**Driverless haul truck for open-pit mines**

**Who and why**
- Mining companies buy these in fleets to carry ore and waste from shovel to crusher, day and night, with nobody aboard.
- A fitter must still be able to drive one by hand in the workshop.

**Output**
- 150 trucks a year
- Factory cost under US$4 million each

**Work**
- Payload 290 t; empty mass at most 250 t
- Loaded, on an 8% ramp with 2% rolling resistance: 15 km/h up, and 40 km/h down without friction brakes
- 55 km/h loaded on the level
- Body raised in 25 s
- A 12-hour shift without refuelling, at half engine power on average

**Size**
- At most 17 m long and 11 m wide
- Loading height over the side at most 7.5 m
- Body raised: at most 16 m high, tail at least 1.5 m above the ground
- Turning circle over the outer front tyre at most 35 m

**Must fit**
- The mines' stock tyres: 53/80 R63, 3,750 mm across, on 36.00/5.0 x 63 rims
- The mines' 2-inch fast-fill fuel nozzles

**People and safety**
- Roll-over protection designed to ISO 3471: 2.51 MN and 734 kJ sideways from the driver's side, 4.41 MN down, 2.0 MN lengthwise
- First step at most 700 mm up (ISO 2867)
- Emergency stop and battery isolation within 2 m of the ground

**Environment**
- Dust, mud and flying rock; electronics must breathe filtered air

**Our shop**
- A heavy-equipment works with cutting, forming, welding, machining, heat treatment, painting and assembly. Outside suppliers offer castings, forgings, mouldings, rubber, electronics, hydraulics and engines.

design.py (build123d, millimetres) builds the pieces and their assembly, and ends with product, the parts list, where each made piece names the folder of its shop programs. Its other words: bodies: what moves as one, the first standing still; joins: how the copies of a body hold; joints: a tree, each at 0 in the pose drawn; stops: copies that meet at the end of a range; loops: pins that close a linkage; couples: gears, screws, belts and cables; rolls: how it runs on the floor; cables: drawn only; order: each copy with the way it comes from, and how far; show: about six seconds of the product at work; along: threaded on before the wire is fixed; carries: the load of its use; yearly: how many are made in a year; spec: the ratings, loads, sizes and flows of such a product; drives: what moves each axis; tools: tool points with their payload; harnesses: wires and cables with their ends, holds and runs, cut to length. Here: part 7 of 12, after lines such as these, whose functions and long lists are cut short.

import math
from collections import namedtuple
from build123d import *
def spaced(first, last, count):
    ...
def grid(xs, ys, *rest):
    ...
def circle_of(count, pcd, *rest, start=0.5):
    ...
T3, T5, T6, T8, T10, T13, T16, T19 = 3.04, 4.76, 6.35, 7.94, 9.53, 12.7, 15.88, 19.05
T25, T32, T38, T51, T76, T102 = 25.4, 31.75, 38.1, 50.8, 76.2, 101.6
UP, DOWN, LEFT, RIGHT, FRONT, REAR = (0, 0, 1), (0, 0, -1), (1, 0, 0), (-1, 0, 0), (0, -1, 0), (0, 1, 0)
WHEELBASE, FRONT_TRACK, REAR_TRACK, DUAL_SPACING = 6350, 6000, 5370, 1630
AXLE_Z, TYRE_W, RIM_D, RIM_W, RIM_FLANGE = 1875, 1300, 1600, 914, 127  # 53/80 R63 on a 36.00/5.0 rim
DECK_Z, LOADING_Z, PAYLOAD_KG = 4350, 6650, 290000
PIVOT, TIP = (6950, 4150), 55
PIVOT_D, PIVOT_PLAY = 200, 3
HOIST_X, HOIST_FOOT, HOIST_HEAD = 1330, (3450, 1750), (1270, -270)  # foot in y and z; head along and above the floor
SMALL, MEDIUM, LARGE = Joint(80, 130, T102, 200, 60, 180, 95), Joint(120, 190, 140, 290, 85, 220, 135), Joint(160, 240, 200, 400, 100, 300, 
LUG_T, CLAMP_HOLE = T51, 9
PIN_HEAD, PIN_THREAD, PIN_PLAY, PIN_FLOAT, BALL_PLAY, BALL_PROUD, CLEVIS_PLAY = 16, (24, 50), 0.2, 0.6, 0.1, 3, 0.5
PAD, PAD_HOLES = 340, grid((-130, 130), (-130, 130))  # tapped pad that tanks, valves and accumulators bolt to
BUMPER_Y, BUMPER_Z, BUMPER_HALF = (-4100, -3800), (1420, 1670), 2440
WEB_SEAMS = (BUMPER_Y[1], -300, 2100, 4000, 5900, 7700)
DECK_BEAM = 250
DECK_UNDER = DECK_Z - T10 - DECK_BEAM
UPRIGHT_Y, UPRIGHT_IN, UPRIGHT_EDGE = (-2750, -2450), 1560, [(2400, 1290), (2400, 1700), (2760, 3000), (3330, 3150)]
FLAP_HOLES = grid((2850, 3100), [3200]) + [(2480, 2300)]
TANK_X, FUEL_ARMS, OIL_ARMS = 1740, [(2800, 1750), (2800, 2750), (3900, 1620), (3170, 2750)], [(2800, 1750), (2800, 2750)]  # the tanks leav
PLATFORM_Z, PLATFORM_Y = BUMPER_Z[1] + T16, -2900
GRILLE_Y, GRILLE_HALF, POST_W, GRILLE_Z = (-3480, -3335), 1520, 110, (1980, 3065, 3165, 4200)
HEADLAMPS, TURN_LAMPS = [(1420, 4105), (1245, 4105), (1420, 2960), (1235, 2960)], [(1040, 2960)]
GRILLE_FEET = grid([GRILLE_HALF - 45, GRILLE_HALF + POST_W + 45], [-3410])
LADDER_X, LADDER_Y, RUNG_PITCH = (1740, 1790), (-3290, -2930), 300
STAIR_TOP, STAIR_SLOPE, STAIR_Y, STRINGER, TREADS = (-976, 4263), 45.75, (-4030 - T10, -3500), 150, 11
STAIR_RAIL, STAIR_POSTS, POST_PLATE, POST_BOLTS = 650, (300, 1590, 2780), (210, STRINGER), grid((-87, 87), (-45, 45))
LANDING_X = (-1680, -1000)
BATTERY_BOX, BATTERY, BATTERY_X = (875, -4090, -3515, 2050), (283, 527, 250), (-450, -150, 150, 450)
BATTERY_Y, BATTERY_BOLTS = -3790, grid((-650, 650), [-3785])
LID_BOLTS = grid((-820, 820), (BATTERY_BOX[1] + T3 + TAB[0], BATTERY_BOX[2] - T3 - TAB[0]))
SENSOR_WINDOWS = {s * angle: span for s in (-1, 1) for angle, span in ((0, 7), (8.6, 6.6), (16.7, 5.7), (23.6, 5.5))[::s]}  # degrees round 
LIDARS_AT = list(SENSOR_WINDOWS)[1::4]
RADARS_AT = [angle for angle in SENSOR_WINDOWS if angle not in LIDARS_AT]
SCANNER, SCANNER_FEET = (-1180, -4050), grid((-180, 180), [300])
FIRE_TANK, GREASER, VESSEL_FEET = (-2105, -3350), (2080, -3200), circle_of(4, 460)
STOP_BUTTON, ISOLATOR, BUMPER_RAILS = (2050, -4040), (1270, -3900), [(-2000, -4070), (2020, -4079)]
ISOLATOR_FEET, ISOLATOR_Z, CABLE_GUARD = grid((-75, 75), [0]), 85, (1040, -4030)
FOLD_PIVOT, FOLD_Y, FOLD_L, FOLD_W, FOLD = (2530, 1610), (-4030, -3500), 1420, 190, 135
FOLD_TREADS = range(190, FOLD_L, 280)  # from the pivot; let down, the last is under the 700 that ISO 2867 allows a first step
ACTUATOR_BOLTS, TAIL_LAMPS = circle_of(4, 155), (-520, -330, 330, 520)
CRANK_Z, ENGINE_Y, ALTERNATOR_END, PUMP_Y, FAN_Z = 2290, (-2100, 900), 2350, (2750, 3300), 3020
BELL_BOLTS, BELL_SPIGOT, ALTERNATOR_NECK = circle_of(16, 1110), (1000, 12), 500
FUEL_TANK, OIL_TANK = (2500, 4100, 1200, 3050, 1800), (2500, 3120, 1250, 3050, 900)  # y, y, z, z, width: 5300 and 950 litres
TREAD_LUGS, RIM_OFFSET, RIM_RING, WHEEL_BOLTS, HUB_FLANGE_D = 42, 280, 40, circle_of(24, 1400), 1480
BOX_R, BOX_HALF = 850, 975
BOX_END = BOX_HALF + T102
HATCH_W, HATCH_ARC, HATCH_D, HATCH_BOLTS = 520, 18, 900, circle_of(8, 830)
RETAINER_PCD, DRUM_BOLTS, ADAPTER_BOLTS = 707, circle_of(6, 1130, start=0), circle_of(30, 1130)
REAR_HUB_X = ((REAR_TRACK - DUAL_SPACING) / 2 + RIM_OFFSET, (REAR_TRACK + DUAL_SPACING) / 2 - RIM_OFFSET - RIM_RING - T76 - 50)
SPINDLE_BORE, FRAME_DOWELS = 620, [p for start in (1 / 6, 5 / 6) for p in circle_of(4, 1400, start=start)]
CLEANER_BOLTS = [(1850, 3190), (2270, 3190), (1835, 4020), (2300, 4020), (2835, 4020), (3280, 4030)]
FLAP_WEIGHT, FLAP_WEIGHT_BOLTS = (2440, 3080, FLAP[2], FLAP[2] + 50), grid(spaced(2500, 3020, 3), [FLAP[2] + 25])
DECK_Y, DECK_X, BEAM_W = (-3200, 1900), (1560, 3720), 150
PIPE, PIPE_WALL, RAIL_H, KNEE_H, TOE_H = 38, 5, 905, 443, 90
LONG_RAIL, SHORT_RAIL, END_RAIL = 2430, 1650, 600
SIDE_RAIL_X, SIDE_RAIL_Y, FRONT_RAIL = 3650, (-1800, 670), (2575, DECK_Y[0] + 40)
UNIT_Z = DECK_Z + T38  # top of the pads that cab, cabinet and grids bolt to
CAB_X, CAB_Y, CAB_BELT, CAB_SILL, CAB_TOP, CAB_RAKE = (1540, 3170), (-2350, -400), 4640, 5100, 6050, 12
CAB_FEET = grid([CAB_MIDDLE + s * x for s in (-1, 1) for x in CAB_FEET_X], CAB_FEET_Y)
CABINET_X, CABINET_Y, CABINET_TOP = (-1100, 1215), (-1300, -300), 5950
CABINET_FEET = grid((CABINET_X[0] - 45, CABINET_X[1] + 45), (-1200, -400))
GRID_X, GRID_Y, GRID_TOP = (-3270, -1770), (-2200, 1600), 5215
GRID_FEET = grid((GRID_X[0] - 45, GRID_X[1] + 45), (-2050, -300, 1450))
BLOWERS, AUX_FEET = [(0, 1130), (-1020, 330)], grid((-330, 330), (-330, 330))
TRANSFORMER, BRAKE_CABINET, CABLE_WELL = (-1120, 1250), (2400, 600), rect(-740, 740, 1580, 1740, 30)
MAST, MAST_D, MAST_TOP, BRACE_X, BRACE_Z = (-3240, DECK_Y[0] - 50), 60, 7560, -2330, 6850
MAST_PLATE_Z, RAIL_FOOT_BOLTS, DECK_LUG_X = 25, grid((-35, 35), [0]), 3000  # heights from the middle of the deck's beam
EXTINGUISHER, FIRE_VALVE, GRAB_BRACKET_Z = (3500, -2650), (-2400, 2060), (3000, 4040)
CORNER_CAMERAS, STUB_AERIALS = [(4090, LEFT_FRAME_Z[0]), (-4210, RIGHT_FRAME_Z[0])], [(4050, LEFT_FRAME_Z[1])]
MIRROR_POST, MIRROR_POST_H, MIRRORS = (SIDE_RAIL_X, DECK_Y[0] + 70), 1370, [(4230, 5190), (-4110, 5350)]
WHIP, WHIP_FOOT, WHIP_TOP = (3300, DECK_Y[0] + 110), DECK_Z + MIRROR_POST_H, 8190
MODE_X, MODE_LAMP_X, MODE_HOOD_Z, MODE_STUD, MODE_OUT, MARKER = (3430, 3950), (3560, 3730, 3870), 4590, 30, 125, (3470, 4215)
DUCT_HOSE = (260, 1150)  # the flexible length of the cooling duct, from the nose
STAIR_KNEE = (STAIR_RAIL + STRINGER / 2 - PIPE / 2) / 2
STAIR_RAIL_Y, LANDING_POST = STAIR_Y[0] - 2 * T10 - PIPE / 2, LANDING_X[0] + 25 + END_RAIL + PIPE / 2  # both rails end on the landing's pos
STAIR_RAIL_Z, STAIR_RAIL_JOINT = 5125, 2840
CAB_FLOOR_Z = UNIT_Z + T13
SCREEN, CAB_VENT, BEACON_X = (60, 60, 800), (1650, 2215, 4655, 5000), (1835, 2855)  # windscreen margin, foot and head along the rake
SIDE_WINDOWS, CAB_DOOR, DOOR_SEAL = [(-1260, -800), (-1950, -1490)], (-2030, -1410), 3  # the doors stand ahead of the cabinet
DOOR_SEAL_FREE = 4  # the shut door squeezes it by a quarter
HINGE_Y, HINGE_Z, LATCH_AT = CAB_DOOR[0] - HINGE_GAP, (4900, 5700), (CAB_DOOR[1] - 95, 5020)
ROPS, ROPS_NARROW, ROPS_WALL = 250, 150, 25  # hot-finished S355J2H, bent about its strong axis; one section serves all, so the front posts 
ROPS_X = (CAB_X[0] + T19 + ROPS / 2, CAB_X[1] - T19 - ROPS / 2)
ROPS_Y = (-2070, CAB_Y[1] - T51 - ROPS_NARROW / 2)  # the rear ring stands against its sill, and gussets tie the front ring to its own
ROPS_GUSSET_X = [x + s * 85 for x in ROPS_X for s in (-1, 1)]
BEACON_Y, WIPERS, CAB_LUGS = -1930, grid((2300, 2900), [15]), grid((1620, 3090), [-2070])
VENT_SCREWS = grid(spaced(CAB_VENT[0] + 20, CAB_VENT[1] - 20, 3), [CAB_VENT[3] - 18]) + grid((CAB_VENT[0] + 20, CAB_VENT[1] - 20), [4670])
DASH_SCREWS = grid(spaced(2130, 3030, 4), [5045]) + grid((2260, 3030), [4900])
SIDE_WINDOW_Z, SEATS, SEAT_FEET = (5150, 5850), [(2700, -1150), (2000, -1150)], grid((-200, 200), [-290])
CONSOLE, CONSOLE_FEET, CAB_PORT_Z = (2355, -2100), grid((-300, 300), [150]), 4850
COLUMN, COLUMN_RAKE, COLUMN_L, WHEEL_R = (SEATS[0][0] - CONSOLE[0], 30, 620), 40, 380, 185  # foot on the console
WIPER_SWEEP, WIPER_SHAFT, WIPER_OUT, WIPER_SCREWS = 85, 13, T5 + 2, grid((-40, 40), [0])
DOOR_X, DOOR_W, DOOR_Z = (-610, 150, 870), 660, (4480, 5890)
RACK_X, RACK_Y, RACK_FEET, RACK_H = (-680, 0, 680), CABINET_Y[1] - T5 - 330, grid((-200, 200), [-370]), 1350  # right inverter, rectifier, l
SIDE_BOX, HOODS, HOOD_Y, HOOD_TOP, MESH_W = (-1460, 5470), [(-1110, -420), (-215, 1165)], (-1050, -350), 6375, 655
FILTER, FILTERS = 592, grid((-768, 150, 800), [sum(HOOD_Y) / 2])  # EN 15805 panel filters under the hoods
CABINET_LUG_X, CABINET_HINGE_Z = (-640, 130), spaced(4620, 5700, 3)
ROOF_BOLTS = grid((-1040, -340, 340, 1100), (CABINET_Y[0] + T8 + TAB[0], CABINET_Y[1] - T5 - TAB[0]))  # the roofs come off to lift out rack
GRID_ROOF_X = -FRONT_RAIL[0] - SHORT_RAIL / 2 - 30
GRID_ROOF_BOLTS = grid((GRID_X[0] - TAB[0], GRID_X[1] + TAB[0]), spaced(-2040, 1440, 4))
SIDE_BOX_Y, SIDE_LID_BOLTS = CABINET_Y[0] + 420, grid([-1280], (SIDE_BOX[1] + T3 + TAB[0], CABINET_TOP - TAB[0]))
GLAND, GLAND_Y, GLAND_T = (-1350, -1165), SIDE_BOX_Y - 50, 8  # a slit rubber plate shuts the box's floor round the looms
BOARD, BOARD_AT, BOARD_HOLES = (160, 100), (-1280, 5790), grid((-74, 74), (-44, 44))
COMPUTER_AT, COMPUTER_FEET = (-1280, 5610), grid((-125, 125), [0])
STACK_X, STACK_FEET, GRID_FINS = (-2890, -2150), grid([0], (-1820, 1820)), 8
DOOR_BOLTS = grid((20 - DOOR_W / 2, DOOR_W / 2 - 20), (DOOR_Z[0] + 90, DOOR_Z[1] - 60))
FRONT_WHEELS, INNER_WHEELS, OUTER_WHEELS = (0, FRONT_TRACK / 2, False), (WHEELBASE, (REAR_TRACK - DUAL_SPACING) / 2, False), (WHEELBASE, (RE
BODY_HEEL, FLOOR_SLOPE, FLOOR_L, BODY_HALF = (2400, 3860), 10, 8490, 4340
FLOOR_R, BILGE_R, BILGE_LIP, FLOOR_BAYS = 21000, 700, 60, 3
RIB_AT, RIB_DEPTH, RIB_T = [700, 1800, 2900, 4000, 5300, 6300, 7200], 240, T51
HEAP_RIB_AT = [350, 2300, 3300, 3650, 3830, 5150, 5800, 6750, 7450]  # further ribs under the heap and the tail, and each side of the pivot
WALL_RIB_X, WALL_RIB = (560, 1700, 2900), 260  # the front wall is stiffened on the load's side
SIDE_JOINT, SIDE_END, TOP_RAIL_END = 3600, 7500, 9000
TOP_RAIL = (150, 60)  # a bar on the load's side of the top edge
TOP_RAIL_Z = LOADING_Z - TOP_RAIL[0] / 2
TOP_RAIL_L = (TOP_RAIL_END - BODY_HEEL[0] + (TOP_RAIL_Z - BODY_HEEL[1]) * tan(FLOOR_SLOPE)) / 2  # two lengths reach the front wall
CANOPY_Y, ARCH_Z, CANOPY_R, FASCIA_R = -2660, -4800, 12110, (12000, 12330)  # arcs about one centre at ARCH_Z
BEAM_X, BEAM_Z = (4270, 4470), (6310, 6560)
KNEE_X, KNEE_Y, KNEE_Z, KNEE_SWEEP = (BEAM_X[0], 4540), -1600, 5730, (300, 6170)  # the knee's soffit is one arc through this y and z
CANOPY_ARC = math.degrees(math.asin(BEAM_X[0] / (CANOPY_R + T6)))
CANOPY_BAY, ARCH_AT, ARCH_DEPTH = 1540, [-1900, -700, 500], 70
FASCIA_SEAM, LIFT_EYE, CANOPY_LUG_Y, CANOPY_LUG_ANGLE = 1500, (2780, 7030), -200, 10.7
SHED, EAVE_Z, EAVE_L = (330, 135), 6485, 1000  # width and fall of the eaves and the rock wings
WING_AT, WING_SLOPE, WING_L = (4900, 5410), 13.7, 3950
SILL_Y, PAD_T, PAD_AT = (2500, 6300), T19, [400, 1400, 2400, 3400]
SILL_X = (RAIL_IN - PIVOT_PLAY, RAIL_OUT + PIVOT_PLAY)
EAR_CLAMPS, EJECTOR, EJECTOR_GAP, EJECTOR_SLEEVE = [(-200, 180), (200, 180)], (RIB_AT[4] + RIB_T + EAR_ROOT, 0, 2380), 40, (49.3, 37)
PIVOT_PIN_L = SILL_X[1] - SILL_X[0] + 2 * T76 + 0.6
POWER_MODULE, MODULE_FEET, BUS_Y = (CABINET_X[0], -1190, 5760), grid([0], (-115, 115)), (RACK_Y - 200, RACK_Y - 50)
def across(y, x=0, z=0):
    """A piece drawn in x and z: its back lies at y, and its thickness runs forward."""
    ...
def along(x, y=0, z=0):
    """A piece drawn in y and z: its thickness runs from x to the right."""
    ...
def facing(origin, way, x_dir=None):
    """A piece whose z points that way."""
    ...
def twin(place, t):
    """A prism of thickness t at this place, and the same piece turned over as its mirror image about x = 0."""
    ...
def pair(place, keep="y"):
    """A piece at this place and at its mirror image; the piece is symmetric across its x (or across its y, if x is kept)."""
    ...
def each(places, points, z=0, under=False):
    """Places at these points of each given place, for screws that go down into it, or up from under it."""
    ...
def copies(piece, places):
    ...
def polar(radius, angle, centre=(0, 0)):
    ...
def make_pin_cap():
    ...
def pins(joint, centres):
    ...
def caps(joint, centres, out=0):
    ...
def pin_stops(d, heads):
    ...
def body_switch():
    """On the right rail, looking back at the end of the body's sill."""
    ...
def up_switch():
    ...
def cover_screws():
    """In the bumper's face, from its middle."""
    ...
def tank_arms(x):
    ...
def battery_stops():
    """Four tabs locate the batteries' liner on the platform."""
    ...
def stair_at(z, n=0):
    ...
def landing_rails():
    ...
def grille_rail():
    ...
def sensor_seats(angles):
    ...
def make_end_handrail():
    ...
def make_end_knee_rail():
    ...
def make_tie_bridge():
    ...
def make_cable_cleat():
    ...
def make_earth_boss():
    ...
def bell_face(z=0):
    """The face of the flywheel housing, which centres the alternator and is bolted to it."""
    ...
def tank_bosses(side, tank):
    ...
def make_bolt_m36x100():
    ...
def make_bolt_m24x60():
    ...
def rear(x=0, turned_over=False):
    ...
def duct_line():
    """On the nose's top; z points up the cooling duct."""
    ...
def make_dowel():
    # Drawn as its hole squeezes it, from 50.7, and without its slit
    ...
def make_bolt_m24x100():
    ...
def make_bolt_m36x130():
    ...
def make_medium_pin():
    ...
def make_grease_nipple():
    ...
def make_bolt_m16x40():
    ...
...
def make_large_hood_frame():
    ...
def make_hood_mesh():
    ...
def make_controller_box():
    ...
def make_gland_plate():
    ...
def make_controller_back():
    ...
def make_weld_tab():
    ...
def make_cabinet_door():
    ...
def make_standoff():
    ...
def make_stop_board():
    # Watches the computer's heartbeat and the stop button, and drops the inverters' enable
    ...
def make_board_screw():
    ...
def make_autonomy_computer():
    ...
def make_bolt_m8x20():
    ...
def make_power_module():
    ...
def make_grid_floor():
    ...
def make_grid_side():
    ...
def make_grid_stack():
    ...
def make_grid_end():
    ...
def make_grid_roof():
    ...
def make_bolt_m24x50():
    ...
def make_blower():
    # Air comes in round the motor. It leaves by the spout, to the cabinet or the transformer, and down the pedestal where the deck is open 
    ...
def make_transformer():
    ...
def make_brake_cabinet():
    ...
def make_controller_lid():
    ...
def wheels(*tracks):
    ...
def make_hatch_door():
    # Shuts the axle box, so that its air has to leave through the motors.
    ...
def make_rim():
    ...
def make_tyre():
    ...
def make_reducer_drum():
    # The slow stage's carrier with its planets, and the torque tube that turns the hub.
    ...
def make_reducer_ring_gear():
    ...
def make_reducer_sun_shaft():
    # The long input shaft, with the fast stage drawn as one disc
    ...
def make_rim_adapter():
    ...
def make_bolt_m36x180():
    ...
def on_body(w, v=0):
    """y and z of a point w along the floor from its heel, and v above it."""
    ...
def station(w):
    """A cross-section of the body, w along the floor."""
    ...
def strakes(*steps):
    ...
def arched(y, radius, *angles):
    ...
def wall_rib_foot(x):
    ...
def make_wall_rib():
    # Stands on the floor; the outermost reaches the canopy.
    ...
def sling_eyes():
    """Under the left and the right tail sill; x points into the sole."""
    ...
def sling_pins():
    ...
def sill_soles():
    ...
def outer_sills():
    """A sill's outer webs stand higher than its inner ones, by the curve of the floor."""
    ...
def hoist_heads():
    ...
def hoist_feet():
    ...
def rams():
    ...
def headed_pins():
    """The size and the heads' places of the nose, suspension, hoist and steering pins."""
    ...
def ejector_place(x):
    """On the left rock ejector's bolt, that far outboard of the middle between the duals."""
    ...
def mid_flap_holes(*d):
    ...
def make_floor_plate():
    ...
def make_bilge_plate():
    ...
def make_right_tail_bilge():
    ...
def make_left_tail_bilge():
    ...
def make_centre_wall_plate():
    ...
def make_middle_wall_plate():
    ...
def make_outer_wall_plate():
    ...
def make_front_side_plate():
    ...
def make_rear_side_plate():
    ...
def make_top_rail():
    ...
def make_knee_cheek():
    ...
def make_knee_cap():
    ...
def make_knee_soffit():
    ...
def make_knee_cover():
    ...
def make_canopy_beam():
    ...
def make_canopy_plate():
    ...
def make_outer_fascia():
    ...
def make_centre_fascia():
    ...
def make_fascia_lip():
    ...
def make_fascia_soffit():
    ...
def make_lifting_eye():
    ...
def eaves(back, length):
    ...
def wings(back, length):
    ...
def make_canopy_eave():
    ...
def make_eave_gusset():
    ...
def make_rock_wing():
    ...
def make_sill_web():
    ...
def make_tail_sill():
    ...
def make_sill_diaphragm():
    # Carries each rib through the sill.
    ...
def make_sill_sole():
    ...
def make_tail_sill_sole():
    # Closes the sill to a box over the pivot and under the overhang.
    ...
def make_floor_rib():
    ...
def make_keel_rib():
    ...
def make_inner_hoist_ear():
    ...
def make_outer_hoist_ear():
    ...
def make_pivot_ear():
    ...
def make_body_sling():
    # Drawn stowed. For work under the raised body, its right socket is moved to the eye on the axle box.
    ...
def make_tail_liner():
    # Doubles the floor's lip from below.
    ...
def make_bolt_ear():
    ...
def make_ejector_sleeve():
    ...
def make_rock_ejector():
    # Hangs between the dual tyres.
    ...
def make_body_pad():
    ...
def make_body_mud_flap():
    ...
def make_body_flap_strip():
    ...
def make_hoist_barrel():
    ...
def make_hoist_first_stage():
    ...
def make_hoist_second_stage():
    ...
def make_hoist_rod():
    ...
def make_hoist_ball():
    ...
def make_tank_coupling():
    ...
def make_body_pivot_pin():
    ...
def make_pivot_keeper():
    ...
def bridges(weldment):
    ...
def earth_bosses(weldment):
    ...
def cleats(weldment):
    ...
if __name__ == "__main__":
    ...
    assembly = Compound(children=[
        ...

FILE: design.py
        duct_line() * Pos(0, 0, DUCT_HOSE[1]) * make_cooling_duct(),  # Cooling duct-1
        duct_line() * make_duct_stub(),  # Duct stub-1
        across(UPRIGHT_Y[0]) * make_left_air_cleaner(),  # Left air cleaner-1
        across(UPRIGHT_Y[0]) * make_right_air_cleaner(),  # Right air cleaner-1
        *copies(make_bolt_m16x40(), each(across(UPRIGHT_Y[0] - 20), [(s * x, z) for s in (1, -1) for x, z in CLEANER_BOLTS])),  # Bolt M16x40
        *copies(make_front_mud_flap(), twin(across(UPRIGHT_Y[1] + 15), 15)),  # Front mud flap
        *copies(make_front_flap_strip(), twin(across(UPRIGHT_Y[1] + 15 + T6), T6)),  # Front flap strip
        *copies(make_flap_weight(), twin(across(UPRIGHT_Y[1]), T10)),  # Flap weight
        *copies(make_bolt_m16x40(), each(across(UPRIGHT_Y[1] + 15 + T6), [(s * x, z) for s in (1, -1) for x, z in FLAP_HOLES], under=True)),  # Bolt M16x40
        Pos(0, BATTERY_Y - 10, PLATFORM_Z) * make_battery_liner(),  # Battery liner-1
        *copies(make_battery(), [Pos(x, BATTERY_Y - 10, PLATFORM_Z) for x in BATTERY_X]),  # Battery
        Pos(0, 0, PLATFORM_Z + BATTERY[2] - 25) * make_battery_clamp(),  # Battery clamp-1
        *copies(make_bolt_m16x260(), each(Pos(0, 0, PLATFORM_Z + BATTERY[2] - 25 + T19), BATTERY_BOLTS)),  # Bolt M16x260
        Pos(*ISOLATOR, PLATFORM_Z) * make_isolator(),  # Isolator-1
        *copies(make_bolt_m16x40(), each(Pos(*ISOLATOR, PLATFORM_Z + T25), ISOLATOR_FEET)),  # Bolt M16x40
        Pos(0, 0, BATTERY_BOX[3]) * make_battery_lid(),  # Battery lid-1
        *copies(make_sensor(), sensor_seats(RADARS_AT)),  # Sensor
        *copies(make_lidar_head(), sensor_seats(LIDARS_AT)),  # Lidar head
        *copies(make_bolt_m12x30(), each(sensor_seats(SENSOR_WINDOWS), [(0, 0)], -T13, under=True)),  # Bolt M12x30
        Pos(*SCANNER, PLATFORM_Z) * make_scanner(),  # Scanner-1
        along(-BATTERY_BOX[0] + 20, 0, BATTERY_BOX[3] + T5) * make_sensor_visor(),  # Sensor visor-1
        *copies(make_bolt_m12x30(), each(Pos(0, 0, BATTERY_BOX[3] + 2 * T5), LID_BOLTS[::2]) + each(Pos(0, 0, BATTERY_BOX[3] + T5), LID_BOLTS[1::2])),  # Bolt M12x30
        Pos(*FIRE_TANK, PLATFORM_Z) * make_fire_suppression_tank(),  # Fire suppression tank-1
        Pos(*GREASER, PLATFORM_Z) * make_greaser(),  # Greaser-1
        *copies(make_injector_bank(), injector_banks()),  # Injector bank
        *copies(make_bolt_m16x40(), each([Pos(*p, PLATFORM_Z + T10) for p in (FIRE_TANK, GREASER)], VESSEL_FEET) + each(Pos(*SCANNER, PLATFORM_Z + T25), SCANNER_FEET)),  # Bolt M16x40
        *copies(make_bolt_m16x40(), each(Pos(0, 0, PLATFORM_Z + T10), [(s * x, y) for s in (1, -1) for x, y in GRILLE_FEET])),  # Bolt M16x40
        *copies(make_mode_lamp(), [Pos(s * x, DECK_Y[0] - MODE_OUT, DECK_Z - 35 + T13) for s in (1, -1) for x in MODE_LAMP_X]),  # Mode lamp
        *copies(make_marker_lamp(), [across(DECK_Y[0], s * MARKER[0], DECK_UNDER + DECK_BEAM / 2) for s in (1, -1)]),  # Marker lamp
        *copies(make_mirror(), [facing((x, MIRROR_POST[1] + T10 / 2, z), (0, 1, 0)) for x, z in MIRRORS]),  # Mirror
        *copies(make_bolt_m12x30(), each(across(MIRROR_POST[1] - T10 / 2), MIRRORS)),  # Bolt M12x30
        Pos(*MAST, MAST_TOP + T19) * make_satellite_aerial(),  # Satellite aerial-1
        Pos(*WHIP, WHIP_FOOT + T19) * make_whip_aerial(),  # Whip aerial-1
        *copies(make_corner_camera(), on_guards(CORNER_CAMERAS, DOWN, T19)),  # Corner camera
        on_guards(STUB_AERIALS, UP, T19)[0] * make_stub_aerial(),  # Stub aerial-1
        Pos(*EXTINGUISHER, DECK_Z) * make_fire_extinguisher(),  # Fire extinguisher-1
        across(UPRIGHT_Y[0], *FIRE_VALVE) * make_fire_valve(),  # Fire valve-1
        along(-GRILLE_HALF - POST_W, (GRILLE_Y[0] + DECK_Y[0]) / 2 - 1, (GRILLE_Z[3] + DECK_Z) / 2) * make_grille_header(),  # Grille header-1
        *copies(make_header_cap(), pair(along(GRILLE_HALF + POST_W, (GRILLE_Y[0] + DECK_Y[0]) / 2 - 1, (GRILLE_Z[3] + DECK_Z) / 2))),  # Header cap
        *copies(make_grille_post(), pair(Pos(GRILLE_HALF + POST_W / 2, sum(GRILLE_Y) / 2, PLATFORM_Z + T10))),  # Grille post
        *copies(make_grille_foot(), twin(Pos(0, 0, PLATFORM_Z), T10)),  # Grille foot
        *copies(make_grille_bar(), [along(-GRILLE_HALF, GRILLE_Y[0] + 35, z - 50) for z in GRILLE_Z[::2]]),  # Grille bar
        *copies(make_lower_grille(), twin(across(GRILLE_Y[0] + 25), T5)),  # Lower grille
        *copies(make_upper_grille(), twin(across(GRILLE_Y[0] + 25), T5)),  # Upper grille
        *copies(make_upper_lamp_panel(), twin(across(GRILLE_Y[0] + 62), T10)),  # Upper lamp panel
        *copies(make_lower_lamp_panel(), twin(across(GRILLE_Y[0] + 62), T10)),  # Lower lamp panel
        *copies(make_toe_board(), [across(GRILLE_Y[0] + 20, -900 - DECK_X[0]), across(GRILLE_Y[0] + 20 + T6, GRILLE_HALF + POST_W - MODE_X[0])]),  # Toe board
        *copies(make_long_handrail(), grille_rail()),  # Long handrail
        *copies(make_long_knee_rail(), knee_rails(grille_rail(), LONG_RAIL)),  # Long knee rail
        *copies(make_stanchion(), stanchions(grille_rail(), -645, 565)),  # Stanchion
        *copies(make_hood_side(), twin(along(GRILLE_HALF + 80), T6)),  # Hood side
        *copies(make_ladder_stile(), [p for y in LADDER_Y for p in twin(across(y), T13)]),  # Ladder stile
        *copies(make_ladder_rung(), [across(LADDER_Y[1] - T13, s * sum(LADDER_X) / 2, z) for s in (1, -1) for z in range(2000, 4000, RUNG_PITCH)]),  # Ladder rung
        *copies(make_grab_rail(), [Pos(0, GRILLE_Y[0] + 40, 0) * Rot(0, 0, a) for a in (0, 180)]),  # Grab rail
        *copies(make_grab_rail_bracket(), [p for z in GRAB_BRACKET_Z for p in twin(across(GRILLE_Y[0] + 40 + T10 / 2, 0, z), T10)]),  # Grab rail bracket
        *copies(make_landing_bearer(), [across(GRILLE_Y[0], x, DECK_Z - T6 - 50) for x in (LANDING_X[0] + 90, LANDING_X[1] - 120)]),  # Landing bearer
        Pos(0, 0, DECK_Z - T6) * make_landing_plate(),  # Landing plate-1
        across(STAIR_Y[0]) * Rot(0, 0, -STAIR_SLOPE) * make_stair_stringer(),  # Stair stringer-1
        across(STAIR_Y[0]) * make_landing_fascia(),  # Landing fascia-1
        *copies(make_stair_tread(), [Pos(stair_at(z)[0], STAIR_Y[0], z - T10) for z in spaced(PLATFORM_Z, DECK_Z, TREADS + 2)[1:-1]]),  # Stair tread
        *copies(make_stair_stringer(), [across(STAIR_Y[1]) * Rot(0, 0, -STAIR_SLOPE)]),  # Stair stringer
        *copies(make_end_handrail(), landing_rails() + [Pos(LANDING_X[0] + 80, STAIR_Y[0] + 70 + END_RAIL / 2, DECK_Z) * Rot(0, 0, 90)]),  # End handrail
        *copies(make_end_knee_rail(), knee_rails(landing_rails() + [Pos(LANDING_X[0] + 80, STAIR_Y[0] + 70 + END_RAIL / 2, DECK_Z) * Rot(0, 0, 90)], END_RAIL)),  # End knee rail
        *copies(make_stanchion(), stanchions(landing_rails(), -90)),  # Stanchion
        across(STAIR_RAIL_Y - PIPE / 2, 0, 120) * make_landing_fascia(),  # Landing fascia-2
        *copies(make_post_plate(), [on_stringer(STAIR_Y[0] - T10, u) for u in STAIR_POSTS]),  # Post plate
        *copies(make_stanchion(), [on_stringer(STAIR_RAIL_Y, u, STAIR_KNEE - KNEE_H) * Rot(-90, 0, 0) for u in STAIR_POSTS]),  # Stanchion
        *copies(make_stair_post(), [on_stringer(STAIR_RAIL_Y, u, STAIR_KNEE + PIPE / 2) * Rot(-90, 0, 0) for u in STAIR_POSTS]),  # Stair post
        on_stringer(STAIR_RAIL_Y, STAIR_RAIL_JOINT, STAIR_KNEE) * facing((0, 0, 0), RIGHT) * make_stair_knee_rail(),  # Stair knee rail-1
        Pos(0, STAIR_RAIL_Y, 0) * make_stair_handrail(),  # Stair handrail-1
        *copies(make_headlamp(), each(across(GRILLE_Y[0] + 62 - T10), [(s * x, z) for s in (1, -1) for x, z in HEADLAMPS])),  # Headlamp
        *copies(make_turn_lamp(), each(across(GRILLE_Y[0] + 62 - T10), [(s * x, z) for s in (1, -1) for x, z in TURN_LAMPS])),  # Turn lamp
        *copies(make_folding_stringer(), [across(y, *FOLD_PIVOT) for y in (FOLD_Y[0], FOLD_Y[1] + T10)]),  # Folding stringer
        *copies(make_stair_tread(), [Pos(FOLD_PIVOT[0], FOLD_Y[0], FOLD_PIVOT[1] + u) * Rot(0, -FOLD, 0) * Pos(0, 0, -T10) for u in FOLD_TREADS]),  # Stair tread
        *copies(make_folding_handrail(), [Pos(FOLD_PIVOT[0], y, FOLD_PIVOT[1]) for y in (FOLD_Y[0] - T10 / 2, FOLD_Y[1] + T10 / 2)]),  # Folding handrail
        Pos(*STOP_BUTTON, PLATFORM_Z) * make_stop_button(),  # Stop button-1
        facing((FOLD_PIVOT[0], FOLD_Y[1] + 22 + T19, FOLD_PIVOT[1]), (0, 1, 0)) * make_stair_actuator(),  # Stair actuator-1
        facing((FOLD_PIVOT[0], FOLD_Y[1] + 22 + T19, FOLD_PIVOT[1]), (0, 1, 0)) * make_stair_actuator_shaft(),  # Stair actuator shaft-1
        *copies(make_bolt_m12x30(), each(across(FOLD_Y[1] + 34 + T19, *FOLD_PIVOT), ACTUATOR_BOLTS, under=True)),  # Bolt M12x30
        *copies(make_tail_lamp(), each(facing((0, WEB_SEAMS[-1] - 60 + T13, 3260), (0, 1, 0)), grid(TAIL_LAMPS, [0]))),  # Tail lamp
        *copies(make_body_switch(), each([body_switch(), up_switch()], [(0, 0)], T13)),  # Body switch
        facing((0, WEB_SEAMS[-1] - 60 + T13, 3260), (0, 1, 0)) * make_rear_lidar(),  # Rear lidar-1
        Pos(0, 0, UNIT_Z) * make_cab_floor(),  # Cab floor-1
        *copies(make_cab_cross_sill(), [across(y) for y in (CAB_Y[0] + T51, CAB_Y[1])]),  # Cab cross sill
        *copies(make_cab_side_sill(), [along(x) for x in (CAB_X[0], CAB_X[1] - T19)]),  # Cab side sill
        *copies(make_cab_post(), each(Pos(0, 0, CAB_FLOOR_Z), grid(ROPS_X, ROPS_Y))),  # Cab post
        *copies(make_cab_header(), [along(ROPS_X[0] + ROPS / 2, y, z) for z in (CAB_TOP - ROPS / 2, CAB_FLOOR_Z + ROPS / 2) for y in ROPS_Y]),  # Cab header
        *copies(make_cab_side_beam(), side_beams()),  # Cab side beam
        *copies(make_cab_gusset(), [along(x - T51 / 2) for x in ROPS_GUSSET_X]),  # Cab gusset
        *copies(make_bolt_ear(), cab_ears()),  # Bolt ear
        *copies(make_tie_bridge(), bridges("cab")),  # Tie bridge
        *copies(make_seat(), each(Pos(0, 0, CAB_FLOOR_Z), SEATS)),  # Seat
        Pos(*CONSOLE, CAB_FLOOR_Z) * make_console(),  # Console-1
        Pos(*CONSOLE, CAB_FLOOR_Z) * column(COLUMN_L) * make_steering_wheel(),  # Steering wheel-1
        *copies(make_bolt_m12x30(), each(each(Pos(0, 0, CAB_FLOOR_Z + 18), SEATS), SEAT_FEET)),  # Bolt M12x30
        *copies(make_bolt_m12x30(), each(Pos(*CONSOLE, CAB_FLOOR_Z + 18), CONSOLE_FEET)),  # Bolt M12x30
        *copies(make_cab_side(), [along(x) for x in (CAB_X[0], CAB_X[1] - T8)]),  # Cab side
        across(CAB_Y[0]) * make_cab_front(),  # Cab front-1
        screen() * make_windscreen_frame(),  # Windscreen frame-1
        across(CAB_Y[1] + T5) * make_cab_back(),  # Cab back-1
        across(CAB_Y[0] - T5) * make_cab_vent(),  # Cab vent-1
        Pos(0, 0, CAB_TOP) * make_cab_roof(),  # Cab roof-1
        *copies(make_lifting_eye(), [along(x - T25 / 2, y, CAB_TOP + T13) * Rot(0, 0, -90) for x, y in CAB_LUGS]),  # Lifting eye
        across(cab_brow() - 95) * make_cab_visor(),  # Cab visor-1
        across(CAB_Y[1] - 100) * make_roof_shield(),  # Roof shield-1
        *copies(make_cab_door_seal(), outside_cab(0, DOOR_SEAL_FREE)),  # Cab door seal
        *copies(make_cab_door(), outside_cab(DOOR_SEAL, T5)),  # Cab door
        *copies(make_door_hinge(), on_cab(HINGE_Y, *HINGE_Z)),  # Door hinge
        *copies(make_door_hinge_leaf(), on_cab(HINGE_Y, *HINGE_Z)),  # Door hinge leaf
        *copies(make_door_handle_case(), on_cab(*LATCH_AT)),  # Door handle case
        *copies(make_door_handle(), on_cab(*LATCH_AT)),  # Door handle
        *copies(make_bolt_m8x20(), each(across(CAB_Y[0] - T5), DASH_SCREWS)),  # Bolt M8x20
        screen() * Pos(sum(CAB_X) / 2, sum(SCREEN[1:]) / 2, T5) * make_windscreen(),  # Windscreen-1
        screen() * Pos(sum(CAB_X) / 2, sum(SCREEN[1:]) / 2, T5) * make_windscreen_seal(),  # Windscreen seal-1
        *copies(make_side_glass(), outside_cab(0, 8, sum(SIDE_WINDOWS[0]) / 2, sum(SIDE_WINDOW_Z) / 2) + [across(CAB_Y[1] + T5 + 8, sum(CAB_X) / 2, sum(SIDE_WINDOW_Z) / 2)]),  # Side glass

        *copies(make_side_glass(), outside_cab(DOOR_SEAL + T5, 8, sum(SIDE_WINDOWS[1]) / 2, sum(SIDE_WINDOW_Z) / 2)),  # Side glass
        *copies(make_wiper(), each(screen(), WIPERS, WIPER_OUT)),  # Wiper
        *copies(make_wiper_motor(), each(screen(), WIPERS)),  # Wiper motor
        *copies(make_wiper_shaft(), each(screen(), WIPERS)),  # Wiper shaft
        Pos(BEACON_X[0], BEACON_Y, CAB_TOP + T13) * make_red_beacon(),  # Red beacon-1
        Pos(BEACON_X[1], BEACON_Y, CAB_TOP + T13) * make_amber_beacon(),  # Amber beacon-1
        Pos(0, 0, UNIT_Z) * make_cabinet_floor(),  # Cabinet floor-1
        *copies(make_cabinet_side(), [along(x) for x in (CABINET_X[0], CABINET_X[1] - T8)]),  # Cabinet side
        across(CABINET_Y[1]) * make_cabinet_back(),  # Cabinet back-1
        across(CABINET_Y[0] + T8) * make_cabinet_front(),  # Cabinet front-1
        *copies(make_inverter(), [Pos(x, RACK_Y, CAB_FLOOR_Z) for x in RACK_X[::2]]),  # Inverter
        Pos(RACK_X[1], RACK_Y, CAB_FLOOR_Z) * make_rectifier(),  # Rectifier-1
        *copies(make_bolt_m12x30(), each([Pos(x, RACK_Y, CAB_FLOOR_Z + 18) for x in RACK_X], RACK_FEET)),  # Bolt M12x30
        *copies(make_link_busbar(), [Pos(0, y, CAB_FLOOR_Z + RACK_H + 25) for y in BUS_Y]),  # Link busbar
        *copies(make_bolt_m12x30(), each(Pos(0, 0, CAB_FLOOR_Z + RACK_H + 25 + T8), grid(RACK_X, BUS_Y))),  # Bolt M12x30
        Pos(0, 0, CABINET_TOP) * make_cabinet_roof(),  # Cabinet roof-1
        *copies(make_weld_tab(), [Pos(*p, CABINET_TOP - T13) * Rot(0, 0, 180 * k) for k, p in enumerate(ROOF_BOLTS)]),  # Weld tab
        *copies(make_weld_tab(), [Pos(x, y, GRID_TOP - T5 - T13) * Rot(0, 0, 90 if x < GRID_X[0] else -90) for x, y in GRID_ROOF_BOLTS]),  # Weld tab
        *copies(make_hood_filter(), each(Pos(0, 0, CABINET_TOP + T5), FILTERS)),  # Hood filter
        *copies(make_lifting_eye(), [across(CABINET_Y[0] + 30, x, CABINET_TOP + T5) * Rot(0, 0, -90) for x in CABINET_LUG_X]),  # Lifting eye
        across(HOOD_Y[1]) * make_small_hood(),  # Small hood-1
        across(HOOD_Y[1]) * make_large_hood(),  # Large hood-1
        across(HOOD_Y[0]) * make_small_hood_frame(),  # Small hood frame-1
        across(HOOD_Y[0]) * make_large_hood_frame(),  # Large hood frame-1
        *copies(make_hood_mesh(), [across(y, x) for y in (HOOD_Y[0] + T3, HOOD_Y[1]) for x in (sum(HOODS[0]) / 2, (sum(HOODS[1]) - MESH_W) / 2, (sum(HOODS[1]) + MESH_W) / 2)]),  # Hood mesh
        across(HOOD_Y[1] + T3) * make_small_hood_frame(),  # Small hood frame-2
        across(HOOD_Y[1] + T3) * make_large_hood_frame(),  # Large hood frame-2
        across(SIDE_BOX_Y) * make_controller_box(),  # Controller box-1
        across(SIDE_BOX_Y + T8) * make_controller_back(),  # Controller back-1
        *copies(make_weld_tab(), [across(CABINET_Y[0] + T13, *p) * Rot(0, 0, a) for p, a in zip(SIDE_LID_BOLTS, (0, 180))]),  # Weld tab
        *copies(make_cabinet_door(), [across(CABINET_Y[0], x) for x in DOOR_X]),  # Cabinet door
        *copies(make_door_hinge(), cabinet_hinges()),  # Door hinge
        *copies(make_door_hinge_leaf(), cabinet_hinges()),  # Door hinge leaf
        *copies(make_door_latch(), [across(CABINET_Y[0] - T8, DOOR_X[2] - DOOR_W / 2 + 95, z) for z in (5090, 5690)]),  # Door latch
        *copies(make_bolt_m8x20(), each([across(CABINET_Y[0] - T8, x) for x in DOOR_X], DOOR_BOLTS)),  # Bolt M8x20
        *copies(make_standoff(), each(across(SIDE_BOX_Y, *BOARD_AT), BOARD_HOLES)),  # Standoff
        across(SIDE_BOX_Y - 10, *BOARD_AT) * make_stop_board(),  # Stop board-1
        *copies(make_board_screw(), each(across(SIDE_BOX_Y - 11.6, *BOARD_AT), BOARD_HOLES)),  # Board screw
        across(SIDE_BOX_Y, *COMPUTER_AT) * make_autonomy_computer(),  # Autonomy computer-1
        *copies(make_bolt_m8x20(), each(across(SIDE_BOX_Y - 10, *COMPUTER_AT), COMPUTER_FEET)),  # Bolt M8x20
        facing(POWER_MODULE, RIGHT, FRONT) * make_power_module(),  # Power module-1
        *copies(make_bolt_m8x20(), each(facing(POWER_MODULE, RIGHT, FRONT), MODULE_FEET, 10)),  # Bolt M8x20
        Pos(0, 0, UNIT_Z) * make_grid_floor(),  # Grid floor-1
        *copies(make_grid_side(), [along(x) for x in (GRID_X[0], GRID_X[1] - T5)]),  # Grid side
        *copies(make_grid_stack(), [Pos(x, sum(GRID_Y) / 2, CAB_FLOOR_Z) * Rot(0, 0, a) for x, a in zip(STACK_X, (180, 0))]),  # Grid stack
        *copies(make_bolt_m12x30(), each([Pos(x, sum(GRID_Y) / 2, CAB_FLOOR_Z + 18) for x in STACK_X], STACK_FEET)),  # Bolt M12x30
        *copies(make_grid_end(), [across(y) for y in (GRID_Y[0] + T5, GRID_Y[1])]),  # Grid end
        along(GRID_ROOF_X) * make_grid_roof(),  # Grid roof-1
        *copies(make_short_handrail(), grid_rails()),  # Short handrail
        *copies(make_short_knee_rail(), knee_rails(grid_rails(), SHORT_RAIL)),  # Short knee rail
        *copies(make_stanchion(), stanchions(grid_rails(), 0)),  # Stanchion
        *copies(make_bolt_m24x50(), each(Pos(0, 0, CAB_FLOOR_Z), CABINET_FEET + GRID_FEET)),  # Bolt M24x50
        Pos(*BLOWERS[0], UNIT_Z) * Rot(0, 0, -90) * make_blower(),  # Blower-1
        Pos(*BLOWERS[1], UNIT_Z) * make_blower(),  # Blower-2
        Pos(*TRANSFORMER, UNIT_Z) * make_transformer(),  # Transformer-1
        Pos(*BRAKE_CABINET, UNIT_Z) * make_brake_cabinet(),  # Brake cabinet-1
        *copies(make_bolt_m24x50(), aux_feet(CAB_FLOOR_Z, *BLOWERS, TRANSFORMER, BRAKE_CABINET)),  # Bolt M24x50
        across(CABINET_Y[0]) * make_controller_lid(),  # Controller lid-1
        Pos(0, GLAND_Y, SIDE_BOX[1] - GLAND_T) * make_gland_plate(),  # Gland plate-1
        *copies(make_bolt_m12x30(), each(across(CABINET_Y[0] - T5), SIDE_LID_BOLTS)),  # Bolt M12x30
        facing((0, WHEELBASE + BOX_R + 40 + T25, AXLE_Z), (0, 1, 0)) * make_hatch_door(),  # Hatch door-1
        *copies(make_bolt_m16x40(), each(facing((0, WHEELBASE + BOX_R + 40 + T25, AXLE_Z), (0, 1, 0)), HATCH_BOLTS, T16)),  # Bolt M16x40
        *copies(make_rim(), wheels(FRONT_WHEELS)),  # Rim
        *copies(make_tyre(), wheels(FRONT_WHEELS)),  # Tyre
        *copies(make_bolt_m36x100(), each(wheels(FRONT_WHEELS), WHEEL_BOLTS, RIM_OFFSET + RIM_RING)),  # Bolt M36x100
        *copies(make_rim(), wheels(INNER_WHEELS)),  # Rim
        *copies(make_tyre(), wheels(INNER_WHEELS)),  # Tyre
        *copies(make_bolt_m36x100(), each(wheels(INNER_WHEELS), WHEEL_BOLTS, RIM_OFFSET + RIM_RING)),  # Bolt M36x100
        *copies(make_reducer_drum(), rear()),  # Reducer drum
        *copies(make_reducer_ring_gear(), rear()),  # Reducer ring gear
        *copies(make_reducer_sun_shaft(), rear()),  # Reducer sun shaft
        *copies(make_bolt_m24x100(), each(rear(REAR_HUB_X[1] + 50), DRUM_BOLTS)),  # Bolt M24x100
        *copies(make_rim_adapter(), rear(REAR_HUB_X[1] + 50)),  # Rim adapter
        *copies(make_bolt_m36x180(), each(rear(REAR_HUB_X[1] + 50 + T76), ADAPTER_BOLTS)),  # Bolt M36x180
        *copies(make_rim(), wheels(OUTER_WHEELS)),  # Rim
        *copies(make_tyre(), wheels(OUTER_WHEELS)),  # Tyre
        *copies(make_bolt_m36x100(), each(wheels(OUTER_WHEELS), WHEEL_BOLTS, RIM_OFFSET, True)),  # Bolt M36x100
        *copies(make_floor_plate(), strakes(1, -1)),  # Floor plate
        *copies(make_floor_plate(), strakes(3, -3)),  # Floor plate
        *copies(make_bilge_plate(), [p for k in (0, 1) for p in twin(station(k * FLOOR_L / FLOOR_BAYS), FLOOR_L / FLOOR_BAYS)]),  # Bilge plate
        station(FLOOR_L * 2 / FLOOR_BAYS) * make_right_tail_bilge(),  # Right tail bilge-1
        station(FLOOR_L * 2 / FLOOR_BAYS) * make_left_tail_bilge(),  # Left tail bilge-1
        station(-T13) * make_centre_wall_plate(),  # Centre wall plate-1
        *copies(make_middle_wall_plate(), twin(station(-T13), T13)),  # Middle wall plate
        *copies(make_outer_wall_plate(), twin(station(-T13), T13)),  # Outer wall plate
        *copies(make_wall_rib(), [p for x in WALL_RIB_X for p in twin(along(x, *polar(wall_rib_foot(x) - wall_rib_foot(WALL_RIB_X[-1]), 90 + FLOOR_SLOPE)), T19)]),  # Wall rib
        *copies(make_front_side_plate(), twin(along(BODY_HALF - T8), T8)),  # Front side plate
        *copies(make_rear_side_plate(), twin(along(BODY_HALF - T8), T8)),  # Rear side plate
        *copies(make_top_rail(), [p for k in (0, 1) for p in pair(facing((BODY_HALF - T8 - TOP_RAIL[1] / 2, TOP_RAIL_END - k * TOP_RAIL_L, TOP_RAIL_Z), FRONT, UP), "x")]),  # Top rail
        *copies(make_knee_cheek(), twin(along(KNEE_X[0]), T10) + twin(along(KNEE_X[1] - T10), T10)),  # Knee cheek
        *copies(make_knee_soffit(), twin(along(KNEE_X[0] + T10), KNEE_X[1] - KNEE_X[0] - 2 * T10)),  # Knee soffit
        *copies(make_knee_cover(), twin(Pos(0, 0, BEAM_Z[1] - T10), T10)),  # Knee cover
        *copies(make_knee_cap(), twin(across(KNEE_Y), T25)),  # Knee cap
        *copies(make_canopy_beam(), pair(across(KNEE_Y - T25, sum(BEAM_X) / 2, sum(BEAM_Z) / 2))),  # Canopy beam
        *copies(make_canopy_plate(), [p for k in (3, 2, 1) for p in arched(CANOPY_Y + k * CANOPY_BAY, CANOPY_R, -CANOPY_ARC * 2 / 3, CANOPY_ARC * 2 / 3, 0)]),  # Canopy plate
        *copies(make_outer_fascia(), twin(across(CANOPY_Y), T13)),  # Outer fascia
        across(CANOPY_Y) * make_centre_fascia(),  # Centre fascia-1
        *copies(make_fascia_lip(), arched(CANOPY_Y - T13, FASCIA_R[1] - T13, -14.16, 14.16, 0)),  # Fascia lip
        *copies(make_fascia_soffit(), arched(CANOPY_Y + 300, FASCIA_R[0], -13.5, 13.5, 0)),  # Fascia soffit
        *copies(make_lifting_eye(), [p for x in (0, -170) for p in twin(along(LIFT_EYE[0] + x, CANOPY_Y - T13, LIFT_EYE[1] - x / 8), T25)]),  # Lifting eye
        *copies(make_canopy_eave(), eaves(T6, EAVE_L)),  # Canopy eave
        *copies(make_eave_gusset(), eaves(0, T6) + eaves(T6 + EAVE_L, T6) + wings(-T6, T6)),  # Eave gusset
        *copies(make_rock_wing(), wings(0, WING_L)),  # Rock wing
        *copies(make_sill_web(), twin(along(SILL_X[0]), T19)),  # Sill web
        *copies(make_sill_web(), outer_sills()),  # Sill web
        *copies(make_tail_sill(), twin(along(SILL_X[0]), T19)),  # Tail sill
        *copies(make_tail_sill(), outer_sills()),  # Tail sill
        *copies(make_sill_diaphragm(), [p for w in RIB_AT + HEAP_RIB_AT for p in twin(station(w), RIB_T)]),  # Sill diaphragm
        *copies(make_sill_sole(), sill_soles()),  # Sill sole
        *copies(make_tail_sill_sole(), twin(along(SILL_X[0] + T19), SILL_X[1] - SILL_X[0] - 2 * T19)),  # Tail sill sole
        *copies(make_floor_rib(), [p for w in RIB_AT + HEAP_RIB_AT for p in twin(station(w), RIB_T)]),  # Floor rib
        *copies(make_keel_rib(), [station(w) for w in RIB_AT + HEAP_RIB_AT]),  # Keel rib
        *copies(make_inner_hoist_ear(), twin(along(HOIST_X - MEDIUM.gap / 2 - LUG_T, *on_body(*HOIST_HEAD)) * Rot(0, 0, FLOOR_SLOPE), LUG_T)),  # Inner hoist ear
        *copies(make_outer_hoist_ear(), twin(along(HOIST_X + MEDIUM.gap / 2, *on_body(*HOIST_HEAD)) * Rot(0, 0, FLOOR_SLOPE), LUG_T)),  # Outer hoist ear
        *copies(make_pivot_ear(), twin(along(SILL_X[0] - T76, *PIVOT) * Rot(0, 0, FLOOR_SLOPE), T76) + twin(along(SILL_X[1], *PIVOT) * Rot(0, 0, FLOOR_SLOPE), T76)),  # Pivot ear
        *copies(make_lifting_eye(), each(sling_eyes(), [(0, 0)], -T25 / 2)),  # Lifting eye
        sling_pins()[0] * Rot(0, 0, -90) * make_body_sling(),  # Body sling-1
        *copies(make_tail_liner(), [p * Pos(0, 0, FLOOR_L / FLOOR_BAYS - 500) for p in strakes(3, 1, -1, -3)[2::3]]),  # Tail liner
        *copies(make_bolt_ear(), twin(ejector_place(EJECTOR_GAP / 2), T51) + twin(ejector_place(-EJECTOR_GAP / 2 - T51), T51)),  # Bolt ear
        *copies(make_ejector_sleeve(), pair(along((REAR_TRACK - EJECTOR_GAP) / 2, *on_body(*EJECTOR[:2])))),  # Ejector sleeve
        *copies(make_rock_ejector(), twin(along((REAR_TRACK - T38) / 2, *on_body(*EJECTOR[:2])), T38)),  # Rock ejector
        *copies(make_body_pad(), each(sill_soles(), grid([0], PAD_AT), -PAD_T)),  # Body pad
        *copies(make_body_mud_flap(), twin(station(RIB_AT[1] - 15), 15)),  # Body mud flap
        *copies(make_body_flap_strip(), twin(station(RIB_AT[1] - 15 - T6), T6)),  # Body flap strip
        *copies(make_bolt_m16x40(), [p for s in (1, -1) for p in each(station(RIB_AT[1] - 15 - T6), [(s * x, v) for x, v in mid_flap_holes()], under=True)]),  # Bolt M16x40
        *copies(make_hoist_barrel(), rams()),  # Hoist barrel
        *copies(make_hoist_first_stage(), rams()),  # Hoist first stage
        *copies(make_hoist_second_stage(), rams()),  # Hoist second stage
        *copies(make_hoist_rod(), rams()),  # Hoist rod
        *copies(make_hoist_ball(), hoist_feet()),  # Hoist ball
        *copies(make_hoist_ball(), hoist_heads()),  # Hoist ball
        *copies(make_medium_pin(), pins(MEDIUM, hoist_feet())),  # Medium pin
        *copies(make_pin_cap(), caps(MEDIUM, hoist_feet())),  # Pin cap
        *copies(make_bolt_m24x60(), caps(MEDIUM, hoist_feet(), T19)),  # Bolt M24x60
        *copies(make_bolt_m24x60(), each(tank_arms(TANK_X - T38 - T25), PAD_HOLES, under=True)),  # Bolt M24x60
        *copies(make_tank_coupling(), each(tank_bosses(-1, FUEL_TANK) + tank_bosses(1, OIL_TANK), [(0, 0)], T38)),  # Tank coupling
        *copies(make_body_pivot_pin(), pair(along(SILL_X[0] - T76 - 0.3, *PIVOT))),  # Body pivot pin
        *copies(make_pivot_keeper(), pair(along(SILL_X[1] + T76 + 0.3, *PIVOT)) + pair(along(SILL_X[0] - T76 - 0.3 - T19, *PIVOT))),  # Pivot keeper
        *copies(make_bolt_m24x60(), each(pair(along(SILL_X[1] + T76 + 0.3, *PIVOT)), circle_of(4, 110), T19) + each(pair(along(SILL_X[0] - T76 - 0.3, *PIVOT)), circle_of(4, 110), -T19, True)),  # Bolt M24x60
        *copies(make_medium_pin(), pins(MEDIUM, hoist_heads())),  # Medium pin
        *copies(make_pin_cap(), caps(MEDIUM, hoist_heads())),  # Pin cap
        *copies(make_bolt_m24x60(), caps(MEDIUM, hoist_heads(), T19)),  # Bolt M24x60
        *copies(make_tie_bridge(), bridges("cabinet")),  # Tie bridge
        *copies(make_tie_bridge(), bridges("centre deck")),  # Tie bridge
        *copies(make_tie_bridge(), bridges("side decks")),  # Tie bridge
        *copies(make_tie_bridge(), bridges("grille")),  # Tie bridge
        *copies(make_tie_bridge(), bridges("rear axle")),  # Tie bridge
        *copies(make_tie_bridge(), bridges("frame, lower") + bridges("axle, lower") + bridges("whip post")),  # Tie bridge
        *copies(make_earth_boss(), earth_bosses("rear axle")),  # Earth boss
        *copies(make_earth_boss(), earth_bosses("cabinet")),  # Earth boss
        *copies(make_earth_boss(), earth_bosses("grid box")),  # Earth boss
        *copies(make_earth_boss(), earth_bosses("centre deck")),  # Earth boss
        *copies(make_cable_cleat(), cleats("centre deck")),  # Cable cleat
        *copies(make_dowel(), each(rear(BOX_END), FRAME_DOWELS)),  # Dowel
        *copies(make_bolt_m24x60(), each(bell_face(CRANK_Z), BELL_BOLTS, 25)),  # Bolt M24x60
        *copies(make_weld_tab(), [p for size, heads in headed_pins() for p in pin_stops(size.pin, heads)] + pin_stops(PIVOT_D, pair(along(SILL_X[1] + T76, *PIVOT)))),  # Weld tab

        *copies(make_grease_nipple(), [p * Pos(0, 0, PIN_HEAD) for _, heads in headed_pins() for p in heads] + pair(along(SILL_X[1] + T76 + 0.3, *PIVOT))),  # Grease nipple
        *copies(make_grease_nipple(), pair(along(SILL_X[1] + T76 + 0.3 - PIVOT_PIN_L, *PIVOT) * Rot(180, 0, 0))),  # Grease nipple
        *copies(make_bolt_m36x130(), each(sling_pins(), [(0, 0)], 65)),  # Bolt M36x130
        *copies(make_bolt_m36x100(), each(Pos(0, 0, CAB_FLOOR_Z + T51), CAB_FEET)),  # Bolt M36x100
        *copies(make_bolt_m8x20(), each(across(CAB_Y[0] - T5 - T13), VENT_SCREWS)),  # Bolt M8x20
        *copies(make_bolt_m12x30(), each(Pos(0, 0, CABINET_TOP + T5), ROOF_BOLTS) + each(Pos(0, 0, GRID_TOP), GRID_ROOF_BOLTS)),  # Bolt M12x30
        *copies(make_bolt_m12x30(), each([on_stringer(STAIR_Y[0] - 2 * T10, u) for u in STAIR_POSTS], POST_BOLTS)),  # Bolt M12x30
        *copies(make_bolt_m12x30(), each(across(UPRIGHT_Y[1] + 15), [(s * x, z) for s in (1, -1) for x, z in FLAP_WEIGHT_BOLTS], under=True)),  # Bolt M12x30
        *copies(make_bolt_m8x20(), each(across(BUMPER_Y[0] - T6, 0, sum(BUMPER_Z) / 2), cover_screws())),  # Bolt M8x20
        *copies(make_bolt_m12x30(), each(on_deck_beam(FRONT_RAIL[0], -FRONT_RAIL[0]), RAIL_FOOT_BOLTS, T10) + each(on_deck_beam(MAST[0], BRACE_X, z=MAST_PLATE_Z), POST_BOLTS, T10)),  # Bolt M12x30
        *copies(make_lifting_eye(), twin(along(DECK_LUG_X, DECK_Y[0], DECK_UNDER + DECK_BEAM / 2), T25)),  # Lifting eye
        *copies(make_weld_tab(), [body_switch() * Rot(0, 0, 180), up_switch()]),  # Weld tab
        *copies(make_weld_tab(), battery_stops()),  # Weld tab
